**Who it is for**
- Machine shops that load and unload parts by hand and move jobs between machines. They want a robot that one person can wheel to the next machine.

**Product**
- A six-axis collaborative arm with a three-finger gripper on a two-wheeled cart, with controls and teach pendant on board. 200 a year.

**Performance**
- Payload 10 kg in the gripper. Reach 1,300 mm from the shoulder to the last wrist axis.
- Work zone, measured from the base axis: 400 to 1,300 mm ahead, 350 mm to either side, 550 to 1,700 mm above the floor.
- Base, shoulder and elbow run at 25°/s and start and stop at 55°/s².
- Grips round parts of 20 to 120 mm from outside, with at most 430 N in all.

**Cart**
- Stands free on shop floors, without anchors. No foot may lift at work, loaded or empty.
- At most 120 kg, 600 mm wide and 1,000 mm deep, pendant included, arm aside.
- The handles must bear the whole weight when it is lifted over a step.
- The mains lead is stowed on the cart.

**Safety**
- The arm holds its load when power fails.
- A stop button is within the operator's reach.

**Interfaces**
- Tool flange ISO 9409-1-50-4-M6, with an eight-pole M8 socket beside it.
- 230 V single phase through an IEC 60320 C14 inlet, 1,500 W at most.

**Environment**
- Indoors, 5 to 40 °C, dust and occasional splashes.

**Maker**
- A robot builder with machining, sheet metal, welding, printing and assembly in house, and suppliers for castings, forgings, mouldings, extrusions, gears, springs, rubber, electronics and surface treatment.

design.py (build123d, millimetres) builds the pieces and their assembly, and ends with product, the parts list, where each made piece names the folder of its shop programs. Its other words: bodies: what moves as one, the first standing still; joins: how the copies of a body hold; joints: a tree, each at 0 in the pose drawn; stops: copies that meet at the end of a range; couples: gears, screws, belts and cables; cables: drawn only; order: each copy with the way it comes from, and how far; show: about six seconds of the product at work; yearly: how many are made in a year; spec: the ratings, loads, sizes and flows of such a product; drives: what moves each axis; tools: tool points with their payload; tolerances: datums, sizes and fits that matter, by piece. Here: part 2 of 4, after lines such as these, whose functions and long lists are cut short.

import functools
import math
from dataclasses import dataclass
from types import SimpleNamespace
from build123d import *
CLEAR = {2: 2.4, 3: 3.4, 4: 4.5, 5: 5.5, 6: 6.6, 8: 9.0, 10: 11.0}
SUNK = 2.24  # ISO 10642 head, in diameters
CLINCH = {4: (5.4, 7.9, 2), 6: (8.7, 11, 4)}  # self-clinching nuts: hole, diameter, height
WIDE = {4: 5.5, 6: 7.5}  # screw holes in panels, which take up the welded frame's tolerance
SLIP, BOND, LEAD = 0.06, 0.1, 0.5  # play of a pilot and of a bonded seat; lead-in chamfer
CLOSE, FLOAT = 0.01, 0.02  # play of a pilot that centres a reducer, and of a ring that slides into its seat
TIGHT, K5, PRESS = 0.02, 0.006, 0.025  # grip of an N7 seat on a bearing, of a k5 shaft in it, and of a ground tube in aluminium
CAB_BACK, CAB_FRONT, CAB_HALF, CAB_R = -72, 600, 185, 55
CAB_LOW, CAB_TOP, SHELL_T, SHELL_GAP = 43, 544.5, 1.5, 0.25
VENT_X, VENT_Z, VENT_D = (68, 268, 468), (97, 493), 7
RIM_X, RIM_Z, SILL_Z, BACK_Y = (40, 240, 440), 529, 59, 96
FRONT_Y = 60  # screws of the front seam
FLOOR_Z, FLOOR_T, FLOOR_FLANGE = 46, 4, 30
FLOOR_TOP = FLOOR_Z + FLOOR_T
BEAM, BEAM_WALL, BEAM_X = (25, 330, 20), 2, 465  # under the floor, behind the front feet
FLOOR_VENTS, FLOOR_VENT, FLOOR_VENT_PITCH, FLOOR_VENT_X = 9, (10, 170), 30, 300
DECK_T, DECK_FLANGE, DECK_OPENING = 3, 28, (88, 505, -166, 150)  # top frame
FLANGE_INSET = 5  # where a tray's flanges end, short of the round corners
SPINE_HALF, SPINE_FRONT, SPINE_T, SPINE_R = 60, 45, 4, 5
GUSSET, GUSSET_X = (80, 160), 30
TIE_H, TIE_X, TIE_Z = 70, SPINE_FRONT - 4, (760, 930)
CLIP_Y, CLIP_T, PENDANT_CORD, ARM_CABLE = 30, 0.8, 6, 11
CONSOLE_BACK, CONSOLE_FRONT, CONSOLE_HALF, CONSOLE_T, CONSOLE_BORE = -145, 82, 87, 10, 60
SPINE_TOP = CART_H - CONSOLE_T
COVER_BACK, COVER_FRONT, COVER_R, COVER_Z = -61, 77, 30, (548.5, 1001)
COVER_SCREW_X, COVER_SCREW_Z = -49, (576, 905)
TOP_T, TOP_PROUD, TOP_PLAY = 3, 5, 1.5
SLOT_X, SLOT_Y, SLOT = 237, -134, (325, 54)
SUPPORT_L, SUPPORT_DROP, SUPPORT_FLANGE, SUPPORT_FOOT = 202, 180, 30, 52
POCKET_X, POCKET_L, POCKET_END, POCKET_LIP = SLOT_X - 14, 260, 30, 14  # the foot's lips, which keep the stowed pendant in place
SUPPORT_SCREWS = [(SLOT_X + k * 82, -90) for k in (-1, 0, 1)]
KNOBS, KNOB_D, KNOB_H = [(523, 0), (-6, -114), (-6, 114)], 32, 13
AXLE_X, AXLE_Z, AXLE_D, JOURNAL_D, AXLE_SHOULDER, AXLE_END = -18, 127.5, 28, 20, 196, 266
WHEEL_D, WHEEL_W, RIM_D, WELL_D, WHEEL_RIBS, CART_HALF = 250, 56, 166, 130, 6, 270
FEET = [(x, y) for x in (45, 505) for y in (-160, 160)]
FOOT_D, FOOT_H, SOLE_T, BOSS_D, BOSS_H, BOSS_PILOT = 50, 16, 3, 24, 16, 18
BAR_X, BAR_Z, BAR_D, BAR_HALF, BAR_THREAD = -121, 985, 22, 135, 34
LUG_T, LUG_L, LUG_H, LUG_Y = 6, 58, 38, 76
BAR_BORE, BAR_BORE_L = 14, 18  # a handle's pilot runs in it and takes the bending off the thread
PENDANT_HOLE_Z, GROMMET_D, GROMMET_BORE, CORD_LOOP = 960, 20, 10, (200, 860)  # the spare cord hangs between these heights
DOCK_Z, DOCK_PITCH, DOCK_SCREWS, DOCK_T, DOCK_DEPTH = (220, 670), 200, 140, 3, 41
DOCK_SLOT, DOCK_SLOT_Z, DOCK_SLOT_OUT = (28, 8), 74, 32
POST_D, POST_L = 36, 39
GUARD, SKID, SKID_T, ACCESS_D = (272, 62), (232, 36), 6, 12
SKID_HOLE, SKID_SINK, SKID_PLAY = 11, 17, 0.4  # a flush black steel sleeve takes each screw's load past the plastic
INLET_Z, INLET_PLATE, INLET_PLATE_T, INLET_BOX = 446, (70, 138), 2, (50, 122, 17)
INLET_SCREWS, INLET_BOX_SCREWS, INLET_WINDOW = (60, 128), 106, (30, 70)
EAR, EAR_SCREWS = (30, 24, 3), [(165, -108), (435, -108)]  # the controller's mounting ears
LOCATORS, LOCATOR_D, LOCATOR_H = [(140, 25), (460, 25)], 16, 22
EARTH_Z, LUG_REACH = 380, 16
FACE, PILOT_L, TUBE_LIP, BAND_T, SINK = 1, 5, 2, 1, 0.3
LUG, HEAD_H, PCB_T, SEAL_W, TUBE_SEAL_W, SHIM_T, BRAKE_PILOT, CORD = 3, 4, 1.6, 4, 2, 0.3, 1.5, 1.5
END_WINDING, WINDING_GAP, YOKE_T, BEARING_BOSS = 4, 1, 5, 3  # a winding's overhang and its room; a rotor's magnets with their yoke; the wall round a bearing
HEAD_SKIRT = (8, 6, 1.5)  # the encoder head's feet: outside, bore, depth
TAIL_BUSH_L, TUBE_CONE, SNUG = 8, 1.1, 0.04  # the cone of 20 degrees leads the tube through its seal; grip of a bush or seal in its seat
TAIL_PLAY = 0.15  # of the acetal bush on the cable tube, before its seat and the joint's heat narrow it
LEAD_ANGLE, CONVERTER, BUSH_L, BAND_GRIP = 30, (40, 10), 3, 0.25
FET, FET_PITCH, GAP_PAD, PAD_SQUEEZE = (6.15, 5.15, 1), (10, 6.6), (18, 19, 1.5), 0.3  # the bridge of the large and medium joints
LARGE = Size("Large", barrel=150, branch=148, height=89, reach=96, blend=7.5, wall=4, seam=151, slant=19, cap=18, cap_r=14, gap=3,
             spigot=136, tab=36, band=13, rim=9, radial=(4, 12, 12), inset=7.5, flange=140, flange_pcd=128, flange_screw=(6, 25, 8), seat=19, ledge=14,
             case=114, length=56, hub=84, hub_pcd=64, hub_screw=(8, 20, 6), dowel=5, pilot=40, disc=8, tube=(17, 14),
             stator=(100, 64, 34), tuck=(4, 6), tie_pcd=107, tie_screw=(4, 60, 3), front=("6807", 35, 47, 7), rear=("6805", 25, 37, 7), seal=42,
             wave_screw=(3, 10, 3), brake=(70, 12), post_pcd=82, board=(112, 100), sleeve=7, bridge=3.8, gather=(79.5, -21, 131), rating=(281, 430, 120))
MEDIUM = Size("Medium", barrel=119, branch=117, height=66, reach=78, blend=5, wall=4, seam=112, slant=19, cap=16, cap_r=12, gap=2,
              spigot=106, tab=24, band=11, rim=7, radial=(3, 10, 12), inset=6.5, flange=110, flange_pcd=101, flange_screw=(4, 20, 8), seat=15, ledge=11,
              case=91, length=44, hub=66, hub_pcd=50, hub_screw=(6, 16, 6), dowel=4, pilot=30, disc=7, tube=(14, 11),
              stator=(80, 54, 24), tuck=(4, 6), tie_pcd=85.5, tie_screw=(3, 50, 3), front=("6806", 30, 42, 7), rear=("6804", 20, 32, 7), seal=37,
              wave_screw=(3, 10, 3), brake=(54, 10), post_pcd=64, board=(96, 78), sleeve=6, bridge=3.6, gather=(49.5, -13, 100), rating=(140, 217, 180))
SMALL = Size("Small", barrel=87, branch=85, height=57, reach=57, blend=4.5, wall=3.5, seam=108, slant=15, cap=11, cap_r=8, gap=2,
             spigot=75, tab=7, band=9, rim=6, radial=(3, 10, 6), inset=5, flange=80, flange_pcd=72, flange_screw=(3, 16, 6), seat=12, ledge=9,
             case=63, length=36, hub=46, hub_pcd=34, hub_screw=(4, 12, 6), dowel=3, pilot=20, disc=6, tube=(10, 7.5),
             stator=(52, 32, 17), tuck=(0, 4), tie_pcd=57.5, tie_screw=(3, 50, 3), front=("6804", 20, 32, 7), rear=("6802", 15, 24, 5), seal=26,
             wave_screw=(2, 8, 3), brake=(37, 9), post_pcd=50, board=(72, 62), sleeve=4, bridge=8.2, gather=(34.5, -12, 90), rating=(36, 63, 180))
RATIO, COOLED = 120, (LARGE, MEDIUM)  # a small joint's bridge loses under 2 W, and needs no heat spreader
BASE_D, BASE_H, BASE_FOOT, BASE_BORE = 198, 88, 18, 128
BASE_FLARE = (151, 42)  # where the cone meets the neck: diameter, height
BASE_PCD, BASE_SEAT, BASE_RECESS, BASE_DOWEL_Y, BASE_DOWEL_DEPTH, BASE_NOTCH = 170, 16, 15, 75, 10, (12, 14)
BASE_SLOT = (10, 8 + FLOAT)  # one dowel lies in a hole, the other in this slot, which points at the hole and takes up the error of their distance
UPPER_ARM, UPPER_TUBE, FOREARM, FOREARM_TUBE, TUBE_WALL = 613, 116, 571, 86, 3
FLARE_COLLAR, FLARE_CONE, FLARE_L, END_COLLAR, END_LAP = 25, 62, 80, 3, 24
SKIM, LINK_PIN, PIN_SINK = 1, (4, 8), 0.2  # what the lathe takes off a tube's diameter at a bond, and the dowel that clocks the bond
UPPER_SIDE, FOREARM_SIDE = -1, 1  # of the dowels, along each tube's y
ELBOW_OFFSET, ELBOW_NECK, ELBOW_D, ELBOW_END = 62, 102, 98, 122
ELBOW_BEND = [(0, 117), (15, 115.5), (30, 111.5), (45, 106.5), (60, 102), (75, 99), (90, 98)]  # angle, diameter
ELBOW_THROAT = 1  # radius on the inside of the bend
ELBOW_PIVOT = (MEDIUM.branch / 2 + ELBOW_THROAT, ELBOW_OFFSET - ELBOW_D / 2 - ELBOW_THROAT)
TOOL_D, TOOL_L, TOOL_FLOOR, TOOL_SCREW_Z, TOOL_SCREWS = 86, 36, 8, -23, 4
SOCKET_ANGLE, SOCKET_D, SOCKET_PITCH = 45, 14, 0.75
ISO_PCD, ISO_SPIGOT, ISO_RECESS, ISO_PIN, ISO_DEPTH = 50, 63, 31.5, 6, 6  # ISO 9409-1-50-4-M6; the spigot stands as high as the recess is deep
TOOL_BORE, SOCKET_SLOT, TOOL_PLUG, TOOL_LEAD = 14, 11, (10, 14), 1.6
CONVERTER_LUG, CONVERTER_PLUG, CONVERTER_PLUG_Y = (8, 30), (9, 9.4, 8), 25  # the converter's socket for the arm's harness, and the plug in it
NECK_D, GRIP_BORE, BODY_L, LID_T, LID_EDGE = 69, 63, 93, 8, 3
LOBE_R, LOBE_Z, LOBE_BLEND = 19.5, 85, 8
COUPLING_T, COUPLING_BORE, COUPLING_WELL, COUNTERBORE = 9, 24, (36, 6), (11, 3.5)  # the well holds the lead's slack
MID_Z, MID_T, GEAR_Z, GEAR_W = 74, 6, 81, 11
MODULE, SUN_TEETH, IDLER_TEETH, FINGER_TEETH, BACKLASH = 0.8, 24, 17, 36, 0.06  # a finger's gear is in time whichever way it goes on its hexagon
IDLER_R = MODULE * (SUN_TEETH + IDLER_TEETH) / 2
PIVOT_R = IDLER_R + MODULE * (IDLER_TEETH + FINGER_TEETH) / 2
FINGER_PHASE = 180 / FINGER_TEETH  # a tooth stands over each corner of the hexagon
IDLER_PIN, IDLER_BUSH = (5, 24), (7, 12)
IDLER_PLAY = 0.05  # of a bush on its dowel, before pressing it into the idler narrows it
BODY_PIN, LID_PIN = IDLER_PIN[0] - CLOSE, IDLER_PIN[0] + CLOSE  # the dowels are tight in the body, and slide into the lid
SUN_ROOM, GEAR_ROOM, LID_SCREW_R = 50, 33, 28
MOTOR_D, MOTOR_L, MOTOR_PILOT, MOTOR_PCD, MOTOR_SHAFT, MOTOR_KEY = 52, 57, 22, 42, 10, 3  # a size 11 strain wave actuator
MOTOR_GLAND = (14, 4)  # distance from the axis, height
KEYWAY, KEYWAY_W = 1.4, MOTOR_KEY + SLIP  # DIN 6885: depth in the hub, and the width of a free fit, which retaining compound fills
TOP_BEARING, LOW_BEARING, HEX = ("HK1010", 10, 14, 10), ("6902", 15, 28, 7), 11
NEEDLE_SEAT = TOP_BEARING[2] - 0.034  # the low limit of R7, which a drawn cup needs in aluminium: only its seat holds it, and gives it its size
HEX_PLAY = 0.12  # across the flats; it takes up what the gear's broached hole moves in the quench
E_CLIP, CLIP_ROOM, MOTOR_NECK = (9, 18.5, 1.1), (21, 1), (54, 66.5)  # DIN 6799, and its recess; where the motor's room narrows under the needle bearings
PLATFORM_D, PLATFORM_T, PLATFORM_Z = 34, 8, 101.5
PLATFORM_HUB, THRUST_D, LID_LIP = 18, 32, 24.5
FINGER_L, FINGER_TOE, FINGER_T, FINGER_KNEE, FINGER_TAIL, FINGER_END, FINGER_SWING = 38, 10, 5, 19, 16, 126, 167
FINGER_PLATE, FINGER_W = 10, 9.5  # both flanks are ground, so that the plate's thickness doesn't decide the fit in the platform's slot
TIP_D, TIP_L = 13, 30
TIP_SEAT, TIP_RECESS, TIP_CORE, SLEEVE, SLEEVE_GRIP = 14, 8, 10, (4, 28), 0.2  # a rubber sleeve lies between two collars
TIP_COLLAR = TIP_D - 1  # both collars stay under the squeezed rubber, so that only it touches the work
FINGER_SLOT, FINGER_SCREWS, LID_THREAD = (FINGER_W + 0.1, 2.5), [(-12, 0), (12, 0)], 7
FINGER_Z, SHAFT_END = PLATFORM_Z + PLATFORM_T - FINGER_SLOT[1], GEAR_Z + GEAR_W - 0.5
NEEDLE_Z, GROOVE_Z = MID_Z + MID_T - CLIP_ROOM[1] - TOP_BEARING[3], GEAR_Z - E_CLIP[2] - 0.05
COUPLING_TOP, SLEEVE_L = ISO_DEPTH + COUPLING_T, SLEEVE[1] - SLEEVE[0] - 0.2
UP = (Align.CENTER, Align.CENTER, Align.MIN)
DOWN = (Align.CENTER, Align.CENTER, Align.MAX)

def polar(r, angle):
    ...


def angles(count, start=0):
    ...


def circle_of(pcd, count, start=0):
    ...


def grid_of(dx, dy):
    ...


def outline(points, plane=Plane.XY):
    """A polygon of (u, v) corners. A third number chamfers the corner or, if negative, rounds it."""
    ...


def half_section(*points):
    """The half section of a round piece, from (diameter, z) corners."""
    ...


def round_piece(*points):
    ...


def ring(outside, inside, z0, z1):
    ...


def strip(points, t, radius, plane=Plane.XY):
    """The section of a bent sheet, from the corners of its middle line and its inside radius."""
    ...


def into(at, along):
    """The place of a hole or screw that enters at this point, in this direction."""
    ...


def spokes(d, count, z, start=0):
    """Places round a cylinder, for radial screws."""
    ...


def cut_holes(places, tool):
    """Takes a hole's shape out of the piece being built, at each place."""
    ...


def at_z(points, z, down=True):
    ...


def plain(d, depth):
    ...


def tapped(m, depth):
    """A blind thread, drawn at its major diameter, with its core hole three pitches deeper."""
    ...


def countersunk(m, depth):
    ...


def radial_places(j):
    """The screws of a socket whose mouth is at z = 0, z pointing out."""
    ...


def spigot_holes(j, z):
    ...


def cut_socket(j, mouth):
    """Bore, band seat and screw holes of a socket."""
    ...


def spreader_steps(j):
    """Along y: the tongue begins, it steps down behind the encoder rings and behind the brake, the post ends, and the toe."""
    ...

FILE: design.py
def make_rotor(j):
    """Its hub stops on the shaft's collar. The magnets' yoke is as long as the stack; in the large and medium joints it reaches over that collar and the rear bearing's boss."""
    outside = j.stator[1] - 1
    with BuildPart() as rotor:
        add(ring(outside, j.rotor_seat, j.rotor_stop, j.step - 6))
        add(ring(outside, max(outside - 2 * YOKE_T, j.rotor_seat), j.stack, j.stack_end))
    return rotor.part


def make_shaft_seal(j):
    shaft, z = j.front[1], j.length - 2
    return round_piece((j.seal, z), (j.seal, z + SEAL_W), (shaft + 2, z + SEAL_W), (shaft, z + 1), (shaft, z + 0.4), (shaft + 3.4, z + SEAL_W - 1), (j.seal - 1.6, z + SEAL_W - 1), (j.seal - 1.6, z))


def make_tube_seal(j):
    """It shuts the gap between input shaft and cable tube; its lip looks toward the grease. It lies between the shaft's shoulder and the wave generator."""
    tube, z = j.tube[0], j.nose + 0.5
    return round_piece((j.bore + SNUG, z), (j.bore + SNUG, z + TUBE_SEAL_W), (tube + 0.6, z + TUBE_SEAL_W), (tube, z + 0.8), (tube, z + 0.5), (tube + 0.4, z))


def make_shim(j):
    return ring(j.rear[2] - 0.2, j.rear[2] - 4, 0, SHIM_T)


def make_cable_bush(j):
    d = j.tube[1]
    return round_piece((d - 1, -BUSH_L), (d + SNUG, -BUSH_L), (d + SNUG, 0), (d + 3, 0), (d + 3, 1), (d - 1, 1, -0.8))


def make_lead_sleeve(j):
    hole, bore, length = j.sleeve, j.sleeve - 0.7, j.back - j.web
    return round_piece((bore, -length), (hole + SNUG, -length), (hole + SNUG, 0), (hole + 1.5, 0), (hole + 1.5, 0.8), (bore, 0.8))


def make_tail_bush(j):
    bore, start = j.tube[0] + TAIL_PLAY, j.tail - TAIL_BUSH_L
    return round_piece((bore, start, 0.3), (j.bore + SNUG, start, 0.3), (j.bore + SNUG, j.tail), (bore, j.tail))


def make_o_ring(j):
    with BuildPart() as o_ring:
        Torus((j.pilot - 2.5 + CORD) / 2, CORD / 2)
    return o_ring.part


def make_brake(j):
    (d, length), z, hub = j.brake, j.back, j.rear[1] + 5
    with BuildPart() as brake:
        with BuildSketch(Plane.XY.offset(z)):
            with PolarLocations(j.post_pcd / 2 - 4, 3):
                SlotCenterToCenter(8, 7)
            with PolarLocations(j.post_pcd / 2, 3):
                Circle(CLEAR[3] / 2, mode=Mode.SUBTRACT)
            Circle(d / 2 - 1, mode=Mode.SUBTRACT)
        extrude(amount=LUG)
        revolve(half_section((hub + 0.4, z), (d, z), (d, z + length, LEAD), (hub + 0.4, z + length), (hub + 0.4, z + 3.7), (d - 5, z + 3.7), (d - 5, z + 1.8), (hub + 0.4, z + 1.8)), Axis.Z)
        revolve(half_section((j.rear[2] - 3.4, z - BRAKE_PILOT), (j.rear[2], z - BRAKE_PILOT, 0.3), (j.rear[2], z), (j.rear[2] - 3.4, z)), Axis.Z)
    return brake.part


def make_brake_disc(j):
    (d, length), z, hub = j.brake, j.back, j.rear[1] + 5
    with BuildPart() as disc:
        revolve(half_section((0, z + 0.2), (hub, z + 0.2), (hub, z + 2), (d - 6, z + 2), (d - 6, z + 3.5), (hub, z + 3.5), (hub, z + length), (0, z + length)), Axis.Z)
        with BuildSketch(Plane.XY.offset(z)):
            Circle(j.rear[1] / 2 - 0.03)
            with Locations((j.flat + 0.02, 0)):
                Rectangle(5, j.rear[1], align=(Align.MIN, Align.CENTER), mode=Mode.SUBTRACT)
        extrude(amount=length, mode=Mode.SUBTRACT)
    return disc.part


def make_motor_ring(j):
    inside, top = j.rear[1] + 12, j.head - 0.7
    return round_piece((j.rear[1], j.rings), (inside + 8, j.rings), (inside + 8, top), (inside, top), (inside, j.tail), (j.rear[1], j.tail))


def make_output_ring(j):
    """It sits on the tube's cone, and keeps the tail bush in."""
    (seat, foot), top = j.ring_seat, j.head - 0.7
    return round_piece((j.tube[0] + FLOAT, foot), (j.rear[1] + 10, foot), (j.rear[1] + 10, top), (seat + FLOAT, top), (seat + FLOAT, foot + TUBE_CONE))


def make_encoder_head(j):
    foot, bore, depth = HEAD_SKIRT
    with BuildPart() as head:
        with BuildSketch(Plane.XY.offset(j.head)):
            Circle(j.rear[1] / 2 + 11)
            with PolarLocations(j.post_pcd / 4, 3):
                SlotCenterToCenter(j.post_pcd / 2, 8)
            Circle(j.bore / 2, mode=Mode.SUBTRACT)
            if j in COOLED:  # the way of the heat spreader
                with Locations((j.bridge, spreader_steps(j)[0] - 0.5)):
                    Rectangle(GAP_PAD[0] + 1, GAP_PAD[1], align=(Align.CENTER, Align.MIN), mode=Mode.SUBTRACT)
        extrude(amount=PCB_T)
        with Locations((0, 0, j.head)), PolarLocations(j.post_pcd / 2, 3):
            Cylinder(3, HEAD_H, align=UP)
            Cylinder(1.6, HEAD_H, align=UP, mode=Mode.SUBTRACT)
            add(round_piece((bore, -depth, LEAD), (foot, -depth), (foot, 0), (bore, 0)))  # its feet drop over the standoffs
    return head.part


# ================================================================ links
def base_section():
    j, (neck, knee) = LARGE, BASE_FLARE
    seat = j.branch - 2 * BAND_T
    return half_section((BASE_BORE, 0, LEAD), (BASE_D, 0, LEAD), (BASE_D, BASE_FOOT, -6), (j.branch, knee + (neck - j.branch), -30), (j.branch, BASE_H - j.band), (seat, BASE_H - j.band),
                        (seat, BASE_H), (j.spigot, BASE_H, LEAD), (j.spigot, BASE_H - j.band), (BASE_BORE, BASE_H - j.band))


def make_base():
    with BuildPart() as base:
        revolve(base_section(), Axis.Z)
        cut_holes([Pos(0, 0, BASE_H) * p for p in radial_places(LARGE)], countersunk(LARGE.radial[0], 8))
        cut_holes(at_z(circle_of(BASE_PCD, 4, 45), BASE_H), plain(BASE_RECESS, BASE_H - BASE_SEAT))
        cut_holes(at_z(circle_of(BASE_PCD, 4, 45), BASE_SEAT), plain(CLEAR[8], BASE_SEAT + 1))
        cut_holes(at_z([(0, -BASE_DOWEL_Y)], 0, False), plain(8, BASE_DOWEL_DEPTH + 1))
        with BuildSketch(), Locations((0, BASE_DOWEL_Y)):
            SlotOverall(*BASE_SLOT, rotation=90)
        extrude(amount=BASE_DOWEL_DEPTH + 1, mode=Mode.SUBTRACT)
        with Locations((-BASE_D / 2, 0, 0)):  # way out for a cable, where the arm stands on a closed table
            Box(BASE_D / 2, *BASE_NOTCH, align=UP, mode=Mode.SUBTRACT)
    return base.part


def lap_bore(tube):
    """A link tube's bore where it is machined for a bond."""
    return tube - 2 * TUBE_WALL + SKIM


def pin_place(d, z, side):
    """Where the dowel of a bond enters: on the front of the upper arm, and under the forearm."""
    return spokes(d, 1, z, 90 * side)


def arm_flare_section():
    j, lap, inside = LARGE, lap_bore(UPPER_TUBE) - BOND, LARGE.spigot - 2 * LARGE.rim
    end = 0.5 - j.band
    return half_section((inside, end), (j.spigot - SLIP, end, LEAD), (j.spigot - SLIP, 0), (j.branch + 1, 0, LEAD), (j.branch + 1, FLARE_COLLAR), (UPPER_TUBE, FLARE_CONE, -60),
                        (UPPER_TUBE, FLARE_L), (lap, FLARE_L), (lap, FLARE_L + END_LAP, LEAD), (lap - 8, FLARE_L + END_LAP), (lap - 8, FLARE_CONE), (inside, FLARE_CONE - 17))


FLARE_PIN = pin_place(lap_bore(UPPER_TUBE), FLARE_L + END_LAP / 2, UPPER_SIDE)


def make_arm_flare():
    with BuildPart() as flare:
        revolve(arm_flare_section(), Axis.Z)
        cut_holes(spigot_holes(LARGE, -LARGE.inset), plain(LARGE.radial[0], LARGE.rim + 1))
        cut_holes(FLARE_PIN, plain(LINK_PIN[0], LINK_PIN[1]))
    return flare.part


def tube_end_section(j, tube):
    """A spigot for a housing's socket, a collar, and a lap that is bonded into the tube."""
    lap, inside, end, top = lap_bore(tube) - BOND, j.spigot - 2 * j.rim, 0.5 - j.band, END_COLLAR + END_LAP
    return half_section((inside, end), (j.spigot - SLIP, end, LEAD), (j.spigot - SLIP, 0), (tube, 0), (tube, END_COLLAR), (lap, END_COLLAR), (lap, top, LEAD),
                        (lap - 7, top), (lap - 7, END_COLLAR + 7), (inside, END_COLLAR))


def end_pin(tube):
    """An end piece faces its tube, so its y runs the other way."""
    return pin_place(lap_bore(tube), END_COLLAR + END_LAP / 2, -(UPPER_SIDE if tube == UPPER_TUBE else FOREARM_SIDE))


def make_tube_end(j, tube):
    with BuildPart() as end:
        revolve(tube_end_section(j, tube), Axis.Z)
        cut_holes(spigot_holes(j, -j.inset), plain(j.radial[0], j.rim + 1))
        cut_holes(end_pin(tube), plain(LINK_PIN[0], LINK_PIN[1]))
    return end.part


UPPER_TUBE_L = UPPER_ARM - LARGE.reach - FLARE_L - MEDIUM.reach - END_COLLAR
FOREARM_TUBE_L = FOREARM - ELBOW_END + END_LAP - SMALL.reach - END_COLLAR
UPPER_PINS = [place for z in (END_LAP / 2, UPPER_TUBE_L - END_LAP / 2) for place in pin_place(UPPER_TUBE, z, UPPER_SIDE)]
FOREARM_PINS = [place for z in (END_LAP / 2, FOREARM_TUBE_L - END_LAP / 2) for place in pin_place(FOREARM_TUBE, z, FOREARM_SIDE)]


def bored_end(tube, end, inward):
    """The corners of a tube's machined bore, from its mouth."""
    floor = end + inward * (END_LAP + 1)
    return [(lap_bore(tube), end, LEAD), (lap_bore(tube), floor), (tube - 2 * TUBE_WALL, floor)]


def upper_tube_section():
    d, length = UPPER_TUBE, UPPER_TUBE_L
    return half_section((d, 0), (d, length), *bored_end(d, length, -1), *bored_end(d, 0, 1)[::-1])


def make_upper_arm_tube():
    with BuildPart() as tube:
        revolve(upper_tube_section(), Axis.Z)
        cut_holes(UPPER_PINS, plain(LINK_PIN[0], TUBE_WALL + 1))
    return tube.part


def forearm_tube_section():
    d, length = FOREARM_TUBE, FOREARM_TUBE_L
    return half_section((d - 2 * TUBE_WALL, 0), (d - SKIM, 0, LEAD), (d - SKIM, END_LAP + 0.3), (d, END_LAP + 0.3), (d, length), *bored_end(d, length, -1))


def make_forearm_tube():
    with BuildPart() as tube:
        revolve(forearm_tube_section(), Axis.Z)
        cut_holes(FOREARM_PINS, plain(LINK_PIN[0], TUBE_WALL + 1))
    return tube.part


ELBOW_OUTLET = Pos(0, 0, ELBOW_OFFSET) * Rot(0, 90, 0)  # z along the forearm
ELBOW_MOUTH = Rot(180, 0, 0)
ELBOW_SEAT, ELBOW_NOSE = FOREARM_TUBE - SKIM + BOND, FOREARM_TUBE + 3
ELBOW_PIN = [ELBOW_OUTLET * place for place in pin_place((ELBOW_D + ELBOW_NOSE) / 2, ELBOW_END - END_LAP / 2, FOREARM_SIDE)]


def elbow_bend(wall):
    """Circles that fan out round the inside of the bend."""
    sections = []
    for angle, d in ELBOW_BEND:
        (x, z), way = polar(ELBOW_THROAT + d / 2, 180 - angle), polar(1, 90 - angle)
        plane = Plane((ELBOW_PIVOT[0] + x, 0, ELBOW_PIVOT[1] + z), x_dir=(way[1], 0, -way[0]), z_dir=(way[0], 0, way[1]))
        sections.append(Face(Wire.make_circle(d / 2 - wall, plane)))
    return sections


@functools.cache
def elbow_body(stock=0):
    nose = ELBOW_NOSE
    with BuildPart() as body:
        loft(elbow_bend(0))
        add(ring(MEDIUM.branch, 0, -stock, ELBOW_PIVOT[1]))
        add(ELBOW_OUTLET * round_piece((0, ELBOW_PIVOT[0]), (ELBOW_D, ELBOW_PIVOT[0]), (ELBOW_D, ELBOW_NECK), (nose, ELBOW_END), *([(nose, ELBOW_END + stock)] if stock else []), (0, ELBOW_END + stock)))
    return body.part


@functools.cache
def elbow_core(prints=1):
    room, ledge, end = ELBOW_D - 2 * MEDIUM.wall, ELBOW_END - END_LAP - 2, ELBOW_END + prints
    with BuildPart() as core:
        loft(elbow_bend(MEDIUM.wall))
        add(ring(MEDIUM.spigot - 4, 0, -prints, ELBOW_PIVOT[1]))
        add(ELBOW_OUTLET * round_piece((0, ELBOW_PIVOT[0]), (room, ELBOW_PIVOT[0]), (room, ledge - 10), (FOREARM_TUBE - 6, ledge), (FOREARM_TUBE - 6, end), (0, end)))
    return core.part


def make_elbow():
    seat = ELBOW_SEAT
    with BuildPart() as elbow:
        add(elbow_body())
        add(elbow_core(), mode=Mode.SUBTRACT)
        add(ELBOW_OUTLET * round_piece((0, ELBOW_END - END_LAP), (seat, ELBOW_END - END_LAP), (seat, ELBOW_END - LEAD), (seat + 2 * LEAD + 2, ELBOW_END + 1), (0, ELBOW_END + 1)), mode=Mode.SUBTRACT)
        cut_socket(MEDIUM, ELBOW_MOUTH)
        cut_holes(ELBOW_PIN, plain(LINK_PIN[0], LINK_PIN[1]))
    return elbow.part


TOOL_FACE = -SMALL.gap - TOOL_L
ISO_FACE = TOOL_FACE - ISO_DEPTH  # the spigot is hidden in the gripper's neck
CONVERTER_SOCKET = Pos(0, CONVERTER_PLUG_Y, TOOL_FACE + TOOL_FLOOR + CONVERTER[1] / 2)


def tool_flange_section():
    top, floor, spigot = -SMALL.gap, TOOL_FACE + TOOL_FLOOR, ISO_SPIGOT - FLOAT
    return half_section((ISO_RECESS, ISO_FACE, LEAD), (spigot, ISO_FACE, LEAD), (spigot, TOOL_FACE), (TOOL_D, TOOL_FACE, 1), (TOOL_D, top, LEAD), (SMALL.spigot, top, LEAD),
                        (SMALL.spigot, floor), (TOOL_BORE, floor, LEAD), (TOOL_BORE, TOOL_FACE), (ISO_RECESS, TOOL_FACE))


def tool_screws():
    return spokes(TOOL_D - 2 * SINK, TOOL_SCREWS, TOOL_SCREW_Z)

def make_tool_flange():
    socket = spokes(TOOL_D, 1, TOOL_SCREW_Z, SOCKET_ANGLE)
    with BuildPart() as flange:  # its face is ISO 9409-1-50-4-M6
        revolve(tool_flange_section(), Axis.Z)
        cut_holes(at_z(circle_of(ISO_PCD, 4, 45), ISO_FACE, False), plain(6, ISO_DEPTH + TOOL_FLOOR + 1))
        cut_holes(at_z(circle_of(ISO_PCD, 1), ISO_FACE, False), plain(ISO_PIN, ISO_DEPTH + TOOL_FLOOR + 1))
        cut_holes(tool_screws(), countersunk(3, 7))
        cut_holes(socket, plain(SOCKET_D, 2))
        cut_holes(socket, plain(10, 7))
    return flange.part


def make_tool_converter():
    floor, socket = TOOL_FACE + TOOL_FLOOR, TOOL_PLUG[0]
    with BuildPart() as converter:  # its socket for the gripper looks out through the flange, the one for the arm's harness lies in its lug
        revolve(half_section((0, floor - 1), (socket - 2, floor - 1), (socket - 2, TOOL_FACE + 1), (socket + 2, TOOL_FACE + 1), (socket + 2, floor), (CONVERTER[0], floor),
                             (CONVERTER[0], floor + CONVERTER[1]), (0, floor + CONVERTER[1])), Axis.Z)
        with Locations((0, 0, floor)):
            Box(*CONVERTER_LUG, CONVERTER[1], align=Align.MIN)
        with Locations(CONVERTER_SOCKET):
            Box(6, 7, 5, align=(Align.MIN, Align.CENTER, Align.CENTER), mode=Mode.SUBTRACT)
    return converter.part


def make_converter_plug():
    with BuildPart() as plug:
        Box(*CONVERTER_PLUG, align=(Align.MAX, Align.CENTER, Align.CENTER))
        Box(6, 7 + FLOAT, 5 + FLOAT, align=(Align.MIN, Align.CENTER, Align.CENTER))
    return plug.part


def make_gripper_plug():
    d, length = TOOL_PLUG
    return round_piece((0, 2 - TOOL_FLOOR), (d - 1.98, 2 - TOOL_FLOOR, LEAD), (d - 1.98, -1), (d, -1), (d, length - TOOL_FLOOR, 1), (0, length - TOOL_FLOOR))


def make_tool_socket():
    with BuildPart() as socket:  # M8, eight poles
        revolve(half_section((0, -13), (10, -13, LEAD), (10, 0), (SOCKET_D - 1, 0), (SOCKET_D - 1, 1.5, 0.3), (8, 1.5), (8, -5), (5.5, -5), (5.5, 0), (0, 0)), Axis.Z)
        cut_holes(at_z([(0, 0), *circle_of(3.4, 7)], 0), plain(0.7, 3))
    return socket.part


# ================================================================ gripper
PIVOTS, IDLERS, MOTOR_SCREWS = circle_of(2 * PIVOT_R, 3), circle_of(2 * IDLER_R, 3), circle_of(MOTOR_PCD, 3, 60)
LID_SCREWS = circle_of(2 * LID_SCREW_R, 3, 60)


def coupling_section():
    pilot, outside, floor = ISO_RECESS - SLIP, GRIP_BORE - SLIP, COUPLING_TOP - COUPLING_WELL[1]
    return half_section((COUPLING_BORE, 0.5, LEAD), (pilot, 0.5, LEAD), (pilot, ISO_DEPTH), (outside, ISO_DEPTH), (outside, COUPLING_TOP, LEAD),
                        (COUPLING_WELL[0], COUPLING_TOP, LEAD), (COUPLING_WELL[0], floor), (COUPLING_BORE, floor, LEAD))


def coupling_holes(d):
    """The four radial screws between coupling and body, where they pass this diameter."""
    return spokes(d, 4, COUPLING_TOP - COUPLING_T / 2, 22.5)


def make_coupling():
    with BuildPart() as coupling:  # mates with ISO 9409-1-50-4-M6
        revolve(coupling_section(), Axis.Z)
        cut_holes(at_z(circle_of(ISO_PCD, 4, 45), COUPLING_TOP), plain(CLEAR[6], COUPLING_T + 1))
        cut_holes(at_z(circle_of(ISO_PCD, 4, 45), COUPLING_TOP), plain(*COUNTERBORE))
        cut_holes(at_z(circle_of(ISO_PCD, 1), COUPLING_TOP), plain(ISO_PIN, COUPLING_T + 1))
        cut_holes(coupling_holes(GRIP_BORE), tapped(3, 7))
    return coupling.part


def coupling_screws():
    return coupling_holes(NECK_D - 2 * SINK)


def neck_bore():
    """The corners of the body's bore, from its mouth, which clears the tool flange's spigot."""
    return [(ISO_SPIGOT + 0.5, 0, LEAD), (ISO_SPIGOT + 0.5, ISO_DEPTH - 0.5), (GRIP_BORE, ISO_DEPTH + 0.5), (GRIP_BORE, MOTOR_NECK[1]), MOTOR_NECK, (MOTOR_NECK[0], MID_Z),
            (MOTOR_PILOT, MID_Z), (MOTOR_PILOT, MID_Z + MID_T), (SUN_ROOM, MID_Z + MID_T), (SUN_ROOM, BODY_L)]


@functools.cache
def bearing_seat(d, depth):
    """The seat into which an outer ring is pressed, with its lead-in."""
    return round_piece((0, 0), (d + 2 * LEAD, 0), (d, -LEAD), (d, -depth), (0, -depth))


def make_gripper_body():
    roof = MID_Z + MID_T
    with BuildPart() as body:
        Cylinder(NECK_D / 2, BODY_L + LOBE_BLEND, align=UP, rotation=(0, 0, 60))
        lobe = round_piece((0, LOBE_Z - LOBE_R), (2 * LOBE_R, LOBE_Z - LOBE_R, 0.01 - LOBE_R), (2 * LOBE_R, BODY_L + LOBE_BLEND), (0, BODY_L + LOBE_BLEND))
        with PolarLocations(PIVOT_R, 3):
            add(Rot(0, 0, 180) * lobe)
        on_neck = [e for e in body.edges() if abs(math.hypot((e @ 0.5).X, (e @ 0.5).Y) - NECK_D / 2) < 0.01]
        fillet([e for e in on_neck if e.geom_type != GeomType.CIRCLE and 1 < e.bounding_box().min.Z], LOBE_BLEND)
        split(bisect_by=Plane.XY.offset(BODY_L), keep=Keep.BOTTOM)
        (mouth, _, _), *bore = neck_bore()
        revolve(half_section((0, 0), (mouth + 2 * LEAD, 0), (mouth, LEAD), *bore, (0, BODY_L)), Axis.Z, mode=Mode.SUBTRACT)
        cut_holes(at_z(PIVOTS, BODY_L), plain(GEAR_ROOM, BODY_L - roof))
        cut_holes(at_z(PIVOTS, roof), plain(*CLIP_ROOM))
        cut_holes(at_z(PIVOTS, roof - CLIP_ROOM[1]), bearing_seat(NEEDLE_SEAT, TOP_BEARING[3]))
        cut_holes(at_z(MOTOR_SCREWS, roof), countersunk(3, MID_T + 1))
        cut_holes(at_z(IDLERS, roof), plain(BODY_PIN, MID_T + 0.5))
        cut_holes(at_z(LID_SCREWS, BODY_L), tapped(3, LID_THREAD))
        cut_holes(coupling_screws(), countersunk(3, 5))
    return body.part


def lobed_outline(grown=0):
    with BuildSketch() as sketch:
        Circle(NECK_D / 2 + grown)
        with PolarLocations(PIVOT_R, 3):
            Circle(LOBE_R + grown)
        fillet([v for v in sketch.vertices() if abs(math.hypot(v.X, v.Y) - NECK_D / 2 - grown) < 0.01], LOBE_BLEND + (0.5 if grown else 0))
    return sketch.sketch


LID_PIN_DEPTH = MID_Z + IDLER_PIN[1] - BODY_L + 0.5


def make_gripper_lid():
    with BuildPart() as lid:  # the idlers' three dowels locate it on the body
        extrude(lobed_outline(), LID_T)
        fillet(lid.edges().group_by(Axis.Z)[-1], LID_EDGE)
        cut_holes(at_z(PIVOTS, 0, False), bearing_seat(LOW_BEARING[2] - TIGHT, LOW_BEARING[3]))
        cut_holes(at_z(PIVOTS, 0, False), plain(LID_LIP, LID_T + 1))
        cut_holes(at_z(IDLERS, 0, False), round_piece((0, 0), (LID_PIN + 0.6, 0), (LID_PIN, -0.3), (LID_PIN, -LID_PIN_DEPTH - 0.5), (0, -LID_PIN_DEPTH - 0.5)))
        cut_holes(at_z(LID_SCREWS, LID_T), countersunk(3, LID_T + 1))
    return lid.part


def gear_outline(teeth):
    """Involute teeth of 20 degrees, radial below the base circle, with a gap on the x axis."""
    pitch = MODULE * teeth / 2
    base, tip, root = pitch * math.cos(math.radians(20)), pitch + MODULE, pitch - 1.25 * MODULE
    involute = lambda r: math.tan(math.acos(min(base / r, 1))) - math.acos(min(base / r, 1))
    half = lambda r: math.degrees((math.pi * MODULE / 2 - BACKLASH) / (2 * pitch) + involute(pitch) - involute(r))
    radii = (base, pitch + 0.2 * MODULE, tip)
    with BuildSketch() as sketch:
        with BuildLine():
            for a in angles(teeth, 180 / teeth):
                ThreePointArc(*[polar(r, a - half(r)) for r in radii])
                Line(polar(tip, a - half(tip)), polar(tip, a + half(tip)))
                ThreePointArc(*[polar(r, a + half(r)) for r in radii[::-1]])
                gap = a + half(base), a + 360 / teeth - half(base)
                Polyline(polar(base, gap[0]), polar(root, gap[0]), polar(root, gap[1]), polar(base, gap[1]))
        make_face()
    return sketch.sketch


def make_sun_gear():
    with BuildPart() as gear:
        extrude(gear_outline(SUN_TEETH), GEAR_W)
        Hole(MOTOR_SHAFT / 2)
        Box(MOTOR_SHAFT / 2 + KEYWAY, KEYWAY_W, GEAR_W, align=(Align.MIN, Align.CENTER, Align.MIN), mode=Mode.SUBTRACT)
    return gear.part


def make_idler():
    with BuildPart() as gear:
        extrude(gear_outline(IDLER_TEETH), GEAR_W)
        Hole(IDLER_BUSH[0] / 2)
    return gear.part


def make_idler_bush():
    return ring(IDLER_BUSH[0] + PRESS, IDLER_PIN[0] + IDLER_PLAY, 0, IDLER_BUSH[1])


def finger_gear_section(blank):
    """Its collar bears on the ball bearing's inner ring."""
    collar = LOW_BEARING[1] + 3.5
    return half_section((HEX, GEAR_Z), (blank, GEAR_Z), (blank, GEAR_Z + GEAR_W), (collar, GEAR_Z + GEAR_W), (collar, BODY_L), (HEX, BODY_L))


def hexagon(flats):
    with BuildSketch() as sketch:
        RegularPolygon(flats / 2, 6, major_radius=False)
    return sketch.sketch


def make_finger_gear():
    with BuildPart() as gear:
        revolve(finger_gear_section(MODULE * (FINGER_TEETH - 6)), Axis.Z)
        extrude(Pos(0, 0, GEAR_Z) * Rot(0, 0, FINGER_PHASE) * gear_outline(FINGER_TEETH), GEAR_W)
        extrude(Pos(0, 0, GEAR_Z) * hexagon(HEX), BODY_L - GEAR_Z, mode=Mode.SUBTRACT)
    return gear.part


SPINDLE_END, HEX_END, HUB_Z, PLATFORM_TOP = NEEDLE_Z + 0.5, BODY_L + 0.3, BODY_L + LOW_BEARING[3] + 0.1, PLATFORM_Z + PLATFORM_T
JOURNALS, SPINDLE_HEX = (TOP_BEARING[1] - CLOSE, LOW_BEARING[1] - CLOSE), HEX - HEX_PLAY


def platform_section(stock=0):
    """The platform and its spindle are one piece. stock: what is left on the two journals for grinding."""
    (top, low), edge = (d + stock for d in JOURNALS), 0.3 + stock / 2
    return half_section((0, SPINDLE_END), (top, SPINDLE_END, edge), (top, GROOVE_Z), (E_CLIP[0], GROOVE_Z), (E_CLIP[0], GEAR_Z), (HEX + 2, GEAR_Z, 1), (HEX + 2, HEX_END),
                        (low, HEX_END, edge), (low, HUB_Z), (PLATFORM_HUB, HUB_Z), (PLATFORM_HUB, PLATFORM_Z), (PLATFORM_D, PLATFORM_Z), (PLATFORM_D, PLATFORM_TOP, 1), (0, PLATFORM_TOP))


def make_platform():
    with BuildPart() as platform:
        revolve(platform_section(), Axis.Z)
        with BuildSketch(Plane.XY.offset(GEAR_Z)):  # the hexagon that the finger's gear drives
            Circle(HEX)
            add(hexagon(SPINDLE_HEX), mode=Mode.SUBTRACT)
        extrude(amount=HEX_END - GEAR_Z, mode=Mode.SUBTRACT)
        with Locations((0, 0, PLATFORM_TOP)):
            Box(PLATFORM_D + 2, *FINGER_SLOT, align=DOWN, mode=Mode.SUBTRACT)
        cut_holes(at_z(FINGER_SCREWS, FINGER_Z), plain(4, FINGER_Z - PLATFORM_Z))
    return platform.part


def make_thrust_washer():
    return ring(THRUST_D, PLATFORM_HUB + 0.2, BODY_L + LID_T, PLATFORM_Z)


def make_finger(width=FINGER_W):
    drop, heel, toe = FINGER_END - FINGER_Z, FINGER_L - FINGER_TOE / 2, FINGER_L + FINGER_TOE / 2
    with BuildPart() as finger:
        extrude(outline([(-FINGER_TAIL, 0), (FINGER_KNEE, 0, -4), (toe, drop - 6, -3), (toe, drop), (heel, drop), (heel, drop - 4, -2), (FINGER_KNEE - 1.5, FINGER_T, -4),
                         (-FINGER_TAIL, FINGER_T)], Plane.XZ), width / 2, both=True)
        cut_holes(at_z(FINGER_SCREWS, FINGER_T), plain(CLEAR[4], FINGER_T + 1))
        cut_holes(at_z([(FINGER_L, 0)], drop), plain(4, drop))
    return finger.part


def fingertip_section():
    return half_section((CLEAR[4], 0), (TIP_COLLAR, 0, LEAD), (TIP_COLLAR, SLEEVE[0]), (TIP_CORE, SLEEVE[0]), (TIP_CORE, SLEEVE[1]), (TIP_COLLAR, SLEEVE[1]),
                        (TIP_COLLAR, TIP_L, LEAD), (TIP_RECESS, TIP_L), (TIP_RECESS, TIP_SEAT), (CLEAR[4], TIP_SEAT))


def make_fingertip():
    with BuildPart() as tip:
        revolve(fingertip_section(), Axis.Z)
    return tip.part


def make_tip_sleeve():
    return ring(TIP_D - SLEEVE_GRIP, TIP_CORE - SLEEVE_GRIP, 0, SLEEVE_L)  # a little smaller than its seat


def make_gripper_motor():
    back, (gland_r, gland_h) = MID_Z - MOTOR_L, MOTOR_GLAND
    with BuildPart() as motor:
        revolve(half_section((0, back), (MOTOR_D, back, 1), (MOTOR_D, MID_Z, LEAD), (MOTOR_PILOT - SLIP, MID_Z), (MOTOR_PILOT - SLIP, MID_Z + 2, LEAD),
                             (MOTOR_SHAFT + 5.1, MID_Z + 2), (MOTOR_SHAFT + 5.1, MID_Z - 12), (0, MID_Z - 12)), Axis.Z)
        cut_holes(at_z(MOTOR_SCREWS, MID_Z), plain(3, 8))
        with Locations((-gland_r, 0, back)):
            Box(5, 6, gland_h, align=DOWN)
    return motor.part


def make_gripper_motor_shaft():
    with BuildPart() as shaft:  # with its parallel key
        revolve(half_section((0, MID_Z - 11.9), (MOTOR_SHAFT + 5, MID_Z - 11.9), (MOTOR_SHAFT + 5, GEAR_Z), (MOTOR_SHAFT - FLOAT, GEAR_Z), (MOTOR_SHAFT - FLOAT, SHAFT_END, 0.3),
                             (0, SHAFT_END)), Axis.Z)
        with Locations((MOTOR_SHAFT / 2 + KEYWAY - 0.2, 0, GEAR_Z)):
            Box(MOTOR_KEY, MOTOR_KEY - 0.03, GEAR_W - 1, align=(Align.MAX, Align.CENTER, Align.MIN))
    return shaft.part


# ================================================================ cart: the welded frame
def tray(t, z, height):
    """A plate with cut corners and a flange on each side, against the cabinet's walls. height: up, or down if negative."""
    back, front, half = CAB_BACK + SHELL_T, CAB_FRONT - SHELL_T, CAB_HALF - SHELL_T
    x0, x1, y, bend = CAB_BACK + CAB_R + FLANGE_INSET, CAB_FRONT - CAB_R - FLANGE_INSET, CAB_HALF - CAB_R - FLANGE_INSET, 2.25 * t
    middle, way = z + t / 2, math.copysign(1, height)
    edge = middle - way * t / 2 + height
    with BuildPart() as plate:
        corners = [(back + bend + 1, y), (x0, half - bend - 1), (x1, half - bend - 1), (front - bend - 1, y)]
        extrude(outline(corners + [(u, -v) for u, v in corners[::-1]], Plane.XY.offset(z)), t, dir=(0, 0, 1))
        sides = [(t / 2 - half, edge), (t / 2 - half, middle), (half - t / 2, middle), (half - t / 2, edge)]
        extrude(strip(sides, t, 1.25 * t, Plane.YZ.offset(x0)), x1 - x0, dir=(1, 0, 0))
        ends = [(back + t / 2, edge), (back + t / 2, middle), (front - t / 2, middle), (front - t / 2, edge)]
        extrude(strip(ends, t, 1.25 * t, Plane.XZ), y, both=True)
    return plate.part


def shell_screws(z, side):
    """Where the screws of one cabinet half enter, at the rim or at the sill."""
    return [*[((x, side * CAB_HALF, z), (0, -side, 0)) for x in (RIM_X if z == RIM_Z else VENT_X)],
            ((CAB_BACK, side * BACK_Y, z), (1, 0, 0)), ((CAB_FRONT, side * FRONT_Y, z), (-1, 0, 0))]


FLOOR_NUTS = at_z(EAR_SCREWS, FLOOR_TOP)


def make_floor():
    with BuildPart() as floor:
        add(tray(FLOOR_T, FLOOR_Z, FLOOR_FLANGE))
        with BuildSketch(Plane.XY.offset(FLOOR_Z)):
            with Locations((FLOOR_VENT_X, 0)), GridLocations(FLOOR_VENT_PITCH, 0, FLOOR_VENTS, 1):
                SlotOverall(FLOOR_VENT[1], FLOOR_VENT[0], rotation=90)
            with Locations(*FEET):
                Circle(BOSS_PILOT / 2 + 0.1)
            with Locations(*LOCATORS):
                Circle(5.1)
        extrude(amount=FLOOR_T, mode=Mode.SUBTRACT)
        with BuildSketch(Plane.XY.offset(FLOOR_Z)), Locations((CAB_BACK, 0)):  # the rear flange makes way for the spine
            Rectangle(2 * (SHELL_T + 2.25 * FLOOR_T + 1), 2 * SPINE_HALF + 8)
        extrude(amount=FLOOR_FLANGE, mode=Mode.SUBTRACT)
        cut_holes([into(*s) for side in (-1, 1) for s in shell_screws(SILL_Z, side)], plain(4, SHELL_T + FLOOR_T + 1))
        cut_holes(FLOOR_NUTS, plain(CLINCH[6][0], FLOOR_T + 1))
    return floor.part


def make_floor_beam():
    width, length, height = BEAM
    with BuildPart() as beam:
        with BuildSketch():
            RectangleRounded(width, height, 2 * BEAM_WALL)
            RectangleRounded(width - 2 * BEAM_WALL, height - 2 * BEAM_WALL, BEAM_WALL, mode=Mode.SUBTRACT)
        extrude(amount=length / 2, both=True)
    return beam.part


TOP_FRAME_NUTS = {6: at_z(KNOBS, CAB_TOP), 4: [into(*s) * Pos(0, 0, -SHELL_T) for side in (-1, 1) for s in shell_screws(RIM_Z, side)]}


def make_top_frame():
    x0, x1, y0, y1 = DECK_OPENING
    with BuildPart() as frame:
        add(tray(DECK_T, CAB_TOP - DECK_T, -DECK_FLANGE))
        with BuildSketch(Plane.XY.offset(CAB_TOP)):
            with Locations(((x0 + x1) / 2, (y0 + y1) / 2)):
                RectangleRounded(x1 - x0, y1 - y0, 4)
            with Locations((CAB_BACK, 0)):
                Rectangle(2 * (SPINE_FRONT - CAB_BACK), 2 * SPINE_HALF + 0.1)
        extrude(amount=-DECK_FLANGE, mode=Mode.SUBTRACT)
        for m, places in TOP_FRAME_NUTS.items():
            cut_holes(places, plain(CLINCH[m][0], DECK_T + 1))
    return frame.part


def on_back(y, z, out=0):
    """A place on the column's back, z pointing out of it and y up."""
    return Location(Plane((CAB_BACK - out, y, z), x_dir=(0, -1, 0), z_dir=(-1, 0, 0)))


SPINE_NUTS = ([on_back(0, z + k * pitch / 2) for z in DOCK_Z for pitch in (DOCK_PITCH, DOCK_SCREWS) for k in (-1, 1)]
              + [into((COVER_SCREW_X, side * SPINE_HALF, z), (0, -side, 0)) for side in (-1, 1) for z in COVER_SCREW_Z])
SPINE_THREADS = [on_back(y, INLET_Z + z) for y, z in grid_of(*INLET_SCREWS) + [(0, k * INLET_BOX_SCREWS / 2) for k in (-1, 1)]]
SPINE_EARTHS = [Pos(0, side * SPINE_HALF, EARTH_Z) * Rot(-90 * side, 0, 0) for side in (1, -1)]  # for the inlet's wire and the tabletop's


def make_spine():
    x, y = CAB_BACK + SPINE_T / 2, SPINE_HALF - SPINE_T / 2
    with BuildPart() as spine:
        extrude(strip([(SPINE_FRONT, -y), (x, -y), (x, y), (SPINE_FRONT, y)], SPINE_T, SPINE_R, Plane.XY.offset(FLOOR_TOP)), SPINE_TOP - FLOOR_TOP, dir=(0, 0, 1))
        with BuildSketch(Plane.YZ.offset(CAB_BACK)):
            with Locations((0, INLET_Z)):
                RectangleRounded(*INLET_WINDOW, 3)
            with Locations((0, PENDANT_HOLE_Z)):
                Circle(GROMMET_D / 2)
        extrude(amount=SPINE_T, mode=Mode.SUBTRACT)
        with BuildSketch(Plane.XZ), Locations((AXLE_X, AXLE_Z)):
            Circle(AXLE_D / 2 + 0.15)
        extrude(amount=SPINE_HALF, both=True, mode=Mode.SUBTRACT)
        cut_holes(SPINE_NUTS, plain(CLINCH[6][0], SPINE_T + 1))
        cut_holes(SPINE_THREADS, plain(4, SPINE_T + 1))
        cut_holes(SPINE_EARTHS, plain(5, SPINE_T + 1))
    return spine.part


def make_gusset():
    with BuildPart() as gusset:
        extrude(outline([(0, 0, 8), (GUSSET[0], 0), (GUSSET[0], 10), (10, GUSSET[1]), (0, GUSSET[1])]), SPINE_T, dir=(0, 0, 1))
    return gusset.part


CLIP_HOLES = at_z([(-CLIP_Y, 0), (CLIP_Y, 0)], SPINE_T)


def make_tie():
    with BuildPart() as tie:  # closes the spine's channel against twisting
        Box(2 * (SPINE_HALF - SPINE_T) - 0.2, TIE_H, SPINE_T, align=UP)
        cut_holes(CLIP_HOLES, plain(4, SPINE_T + 1))
    return tie.part


def make_console():
    with BuildPart() as console:  # takes an arm base with four M8 on a 170 circle and two 8 mm dowels
        with BuildSketch():
            with Locations(((CONSOLE_BACK + CONSOLE_FRONT) / 2, 0)):
                RectangleRounded(CONSOLE_FRONT - CONSOLE_BACK, 2 * CONSOLE_HALF, 6)
            Circle(CONSOLE_BORE / 2, mode=Mode.SUBTRACT)
        extrude(amount=CONSOLE_T)
        with PolarLocations(BASE_PCD / 2, 4, 45):
            Hole(4)
        with PolarLocations(BASE_DOWEL_Y, 2, 90):
            Hole(4)
    return console.part


def make_lug():
    top, back, front = SPINE_TOP - BAR_Z, CONSOLE_BACK + 3 - BAR_X, CONSOLE_BACK + 3 + LUG_L - BAR_X
    with BuildPart() as lug:
        extrude(outline([(back, top - LUG_H, -8), (front, top - LUG_H, -8), (front, top), (back, top)]), LUG_T, dir=(0, 0, 1))
        Hole(BAR_D / 2 + 0.1)
    return lug.part


BAR_ENDS = at_z([(0, 0)], BAR_HALF) + at_z([(0, 0)], -BAR_HALF, False)


def handle_bar_section():
    return half_section((0, -BAR_HALF), (BAR_D, -BAR_HALF, LEAD), (BAR_D, BAR_HALF, LEAD), (0, BAR_HALF))


def make_handle_bar():
    with BuildPart() as bar:
        revolve(handle_bar_section(), Axis.Z)
        cut_holes(BAR_ENDS, plain(BAR_BORE, BAR_BORE_L))
        cut_holes(BAR_ENDS, tapped(10, BAR_THREAD))
    return bar.part


def axle_section():
    end = [(0, AXLE_END), (JOURNAL_D, AXLE_END, 1), (JOURNAL_D, AXLE_SHOULDER), (AXLE_D, AXLE_SHOULDER, LEAD)]
    return half_section(*[(d, -z, *c) for d, z, *c in end], *end[::-1])


def make_axle():
    with BuildPart() as axle:
        revolve(axle_section(), Axis.Z)
    return axle.part


def foot_boss_section():
    return half_section((12, -FLOOR_T), (BOSS_PILOT, -FLOOR_T, LEAD), (BOSS_PILOT, 0), (BOSS_D, 0), (BOSS_D, BOSS_H, 1), (12, BOSS_H))


def make_foot_boss():
    with BuildPart() as boss:  # M12
        revolve(foot_boss_section(), Axis.Z)
    return boss.part


def locator_section():
    return half_section((0, 0.5 - FLOOR_T), (10, 0.5 - FLOOR_T, LEAD), (10, 0), (LOCATOR_D, 0), (LOCATOR_D, LOCATOR_H, 3), (0, LOCATOR_H))


def make_locator():
    with BuildPart() as locator:
        revolve(locator_section(), Axis.Z)
    return locator.part


# ================================================================ cart: panels and fittings
def make_left_shell():
    back, front, side = CAB_BACK + SHELL_T / 2, CAB_FRONT - SHELL_T / 2, CAB_HALF - SHELL_T / 2
    with BuildPart() as shell:
        path = [(back, SPINE_HALF + 1), (back, side), (front, side), (front, SHELL_GAP)]
        extrude(strip(path, SHELL_T, CAB_R - SHELL_T, Plane.XY.offset(CAB_LOW)), CAB_TOP - CAB_LOW, dir=(0, 0, 1))
        vents = [into((x, CAB_HALF, z), (0, -1, 0)) for x in VENT_X for z in VENT_Z] + [into((CAB_BACK, BACK_Y, VENT_Z[1]), (1, 0, 0))]
        cut_holes(vents, plain(VENT_D, 3))
        cut_holes([into(*s) for z in (RIM_Z, SILL_Z) for s in shell_screws(z, 1)], plain(WIDE[4], 3))
        cut_holes([into((AXLE_X, CAB_HALF, AXLE_Z), (0, -1, 0))], plain(AXLE_D + 1, 8))
    return shell.part


def make_right_shell():
    with BuildPart() as shell:
        add(make_left_shell())
        mirror(about=Plane.XZ, mode=Mode.REPLACE)
    return shell.part


def cover_screws():
    return [into((COVER_SCREW_X, side * (SPINE_HALF + SHELL_T), z), (0, -side, 0)) for side in (-1, 1) for z in COVER_SCREW_Z]


def make_column_cover():
    x, y = COVER_FRONT - SHELL_T / 2, SPINE_HALF + SHELL_T / 2
    with BuildPart() as cover:
        path = [(COVER_BACK, -y), (x, -y), (x, y), (COVER_BACK, y)]
        extrude(strip(path, SHELL_T, COVER_R - SHELL_T, Plane.XY.offset(COVER_Z[0])), COVER_Z[1] - COVER_Z[0], dir=(0, 0, 1))
        cut_holes(cover_screws(), plain(WIDE[6], 3))
    return cover.part


def make_tabletop():
    with BuildPart() as top:
        with BuildSketch():
            with Locations(((CAB_BACK + CAB_FRONT) / 2, 0)):
                RectangleRounded(CAB_FRONT - CAB_BACK + 2 * TOP_PROUD, 2 * (CAB_HALF + TOP_PROUD), CAB_R + TOP_PROUD)
            with Locations((CAB_BACK, 0)):
                RectangleRounded(2 * (COVER_FRONT + TOP_PLAY - CAB_BACK), 2 * (SPINE_HALF + SHELL_T + TOP_PLAY), COVER_R + TOP_PLAY, mode=Mode.SUBTRACT)
            with Locations((SLOT_X, SLOT_Y)):
                SlotOverall(*SLOT, mode=Mode.SUBTRACT)
            with Locations(*KNOBS):
                Circle(WIDE[6] / 2, mode=Mode.SUBTRACT)
            with Locations(*SUPPORT_SCREWS):
                Circle(CLEAR[4] / 2, mode=Mode.SUBTRACT)
        extrude(amount=TOP_T)
    return top.part


SUPPORT_EARTH = Pos(SLOT_X - 41, SUPPORT_SCREWS[0][1], -SHELL_T) * Rot(180, 0, 0)


def make_pendant_support():
    t, y, z = SHELL_T, SLOT_Y + SLOT[1] / 2 - SHELL_T / 2, -SUPPORT_DROP
    with BuildPart() as support:  # for transport the pendant stands in the pocket on its foot, and 32 of it above the tabletop
        path = [(y + SUPPORT_FLANGE, -t / 2), (y, -t / 2), (y, z), (y - SUPPORT_FOOT, z), (y - SUPPORT_FOOT, z + POCKET_LIP)]
        extrude(strip(path, t, t, Plane.YZ.offset(SLOT_X)), SUPPORT_L / 2, both=True)
        ends = [(POCKET_X + side * POCKET_L / 2, z + up) for side, up in ((-1, POCKET_END), (-1, 0), (1, 0), (1, POCKET_END))]
        extrude(strip(ends, t, t, Plane.XZ.offset(SUPPORT_FOOT / 2 - y)), SUPPORT_FOOT / 2 - 3 * t, both=True)
        cut_holes(at_z(SUPPORT_SCREWS, 0), plain(CLINCH[4][0], 3))
        cut_holes([SUPPORT_EARTH], plain(5, 3))
    return support.part


def make_knob():
    with BuildPart() as knob:
        revolve(half_section((0, -10), (6, -10, 0.6), (6, 0), (KNOB_D - 4, 0), (KNOB_D, 3), (KNOB_D, KNOB_H, -3), (0, KNOB_H)), Axis.Z)
        with PolarLocations(KNOB_D / 2 + 2.5, 8):
            Cylinder(3.5, KNOB_H, align=UP, mode=Mode.SUBTRACT)
    return knob.part


def make_tyre():
    half, grooves = WHEEL_W / 2, []
    for z in (-7, 7):
        grooves += [(WHEEL_D, z - 1.5), (WHEEL_D - 4, z - 1), (WHEEL_D - 4, z + 1), (WHEEL_D, z + 1.5)]
    wall = [(RIM_D, half - 4), (RIM_D + 14, half - 3), (RIM_D + 18, half, -3), (WHEEL_D - 14, half, -10), (WHEEL_D, half - 12, -10)]
    return round_piece(*[(d, -z, *r) for d, z, *r in wall], *grooves, *wall[::-1])

def make_wheel_hub():
    half, bore = WHEEL_W / 2, JOURNAL_D + 0.3
    side = [(bore, half - 0.3), (38, half - 0.3), (42, 3), (WELL_D - 6, 3), (WELL_D, half - 4), (RIM_D - 2, half - 2), (RIM_D, half - 4)]
    with BuildPart() as hub:
        revolve(half_section(*[(d, -z) for d, z in side], *side[::-1]), Axis.Z)
        with PolarLocations((WELL_D + 36) / 4, WHEEL_RIBS):
            Box((WELL_D - 36) / 2 + 4, 3.5, WHEEL_W - 10)
    return hub.part


WHEEL_Y = AXLE_SHOULDER + WHEEL_W / 2


def make_axle_cap():
    start = AXLE_SHOULDER + WHEEL_W
    return round_piece((JOURNAL_D - 0.09, start), (32, start), (32, CART_HALF, -4), (0, CART_HALF), (0, AXLE_END), (JOURNAL_D - 0.09, AXLE_END))


def make_foot():
    return round_piece((0, SOLE_T), (FOOT_D, SOLE_T), (FOOT_D, FOOT_H - 5, -3), (22, FOOT_H), (18, FOOT_H + 6), (12, FOOT_H + 6), (12, 75, 1), (0, 75))


def make_foot_sole():
    return round_piece((0, 0), (FOOT_D, 0, 1), (FOOT_D, SOLE_T), (0, SOLE_T))


def make_dock_channel():
    y, z = SPINE_HALF - DOCK_T / 2, DOCK_T / 2
    with BuildPart() as channel:
        extrude(strip([(-y, DOCK_DEPTH), (-y, z), (y, z), (y, DOCK_DEPTH)], DOCK_T, DOCK_T, Plane.XZ), DOCK_PITCH / 2, both=True)
        fillet(channel.edges().filter_by(Axis.X).group_by(Axis.Z)[-1], 8)
        with BuildSketch(Plane.YZ), Locations((-DOCK_SLOT_Z, DOCK_SLOT_OUT), (DOCK_SLOT_Z, DOCK_SLOT_OUT)):
            RectangleRounded(*DOCK_SLOT, 1.5)
        extrude(amount=SPINE_HALF, both=True, mode=Mode.SUBTRACT)
        with GridLocations(0, DOCK_PITCH, 1, 2):
            Hole(POST_D / 2 + 1)
        with GridLocations(0, DOCK_SCREWS, 1, 2):
            Hole(CLEAR[6] / 2)
    return channel.part


def winder_post_section():
    return half_section((CLEAR[6], 0), (POST_D, 0, LEAD), (POST_D, POST_L, LEAD), (CLEAR[6], POST_L))


def make_winder_post():
    with BuildPart() as post:
        revolve(winder_post_section(), Axis.Z)
    return post.part


def make_guard_plate():
    with BuildPart() as guard:
        with BuildSketch():
            SlotOverall(*GUARD, rotation=90)
            with GridLocations(0, DOCK_PITCH, 1, 2):
                Circle(CLEAR[6] / 2, mode=Mode.SUBTRACT)
            with GridLocations(0, DOCK_SCREWS, 1, 2):
                Circle(ACCESS_D / 2, mode=Mode.SUBTRACT)
        extrude(amount=DOCK_T)
    return guard.part


SKID_SCREWS = at_z([(0, -DOCK_PITCH / 2), (0, DOCK_PITCH / 2)], SKID_T)


def make_skid():
    with BuildPart() as skid:
        with BuildSketch():
            SlotOverall(*SKID, rotation=90)
            with GridLocations(0, DOCK_SCREWS, 1, 2):
                Circle(ACCESS_D / 2, mode=Mode.SUBTRACT)
        extrude(amount=SKID_T)
        cut_holes(SKID_SCREWS, round_piece((0, 0), (SKID_SINK, 0), (SKID_HOLE, (SKID_HOLE - SKID_SINK) / 2), (SKID_HOLE, -SKID_T), (0, -SKID_T)))
    return skid.part


def skid_sleeve_section():
    """It stands on the guard plate; its outer cone keeps the skid, and its inner one seats an ISO 10642 M6 head."""
    shank, rim, head = SKID_HOLE - SKID_PLAY, SKID_SINK - SKID_PLAY, SUNK * 6
    return half_section((CLEAR[6], 0), (shank, 0, 0.3), (shank, SKID_T - (SKID_SINK - shank) / 2), (rim, SKID_T - SKID_PLAY / 2), (rim, SKID_T), (head, SKID_T),
                        (CLEAR[6], SKID_T - (head - CLEAR[6]) / 2))


def make_skid_sleeve():
    with BuildPart() as sleeve:
        revolve(skid_sleeve_section(), Axis.Z)
    return sleeve.part


def make_inlet_plate():
    with BuildPart() as plate:
        with BuildSketch():
            RectangleRounded(*INLET_PLATE, 3)
            RectangleRounded(*INLET_WINDOW, 3, mode=Mode.SUBTRACT)
            with Locations(*grid_of(*INLET_SCREWS), (0, -INLET_BOX_SCREWS / 2), (0, INLET_BOX_SCREWS / 2)):
                Circle(CLEAR[4] / 2, mode=Mode.SUBTRACT)
        extrude(amount=INLET_PLATE_T)
    return plate.part
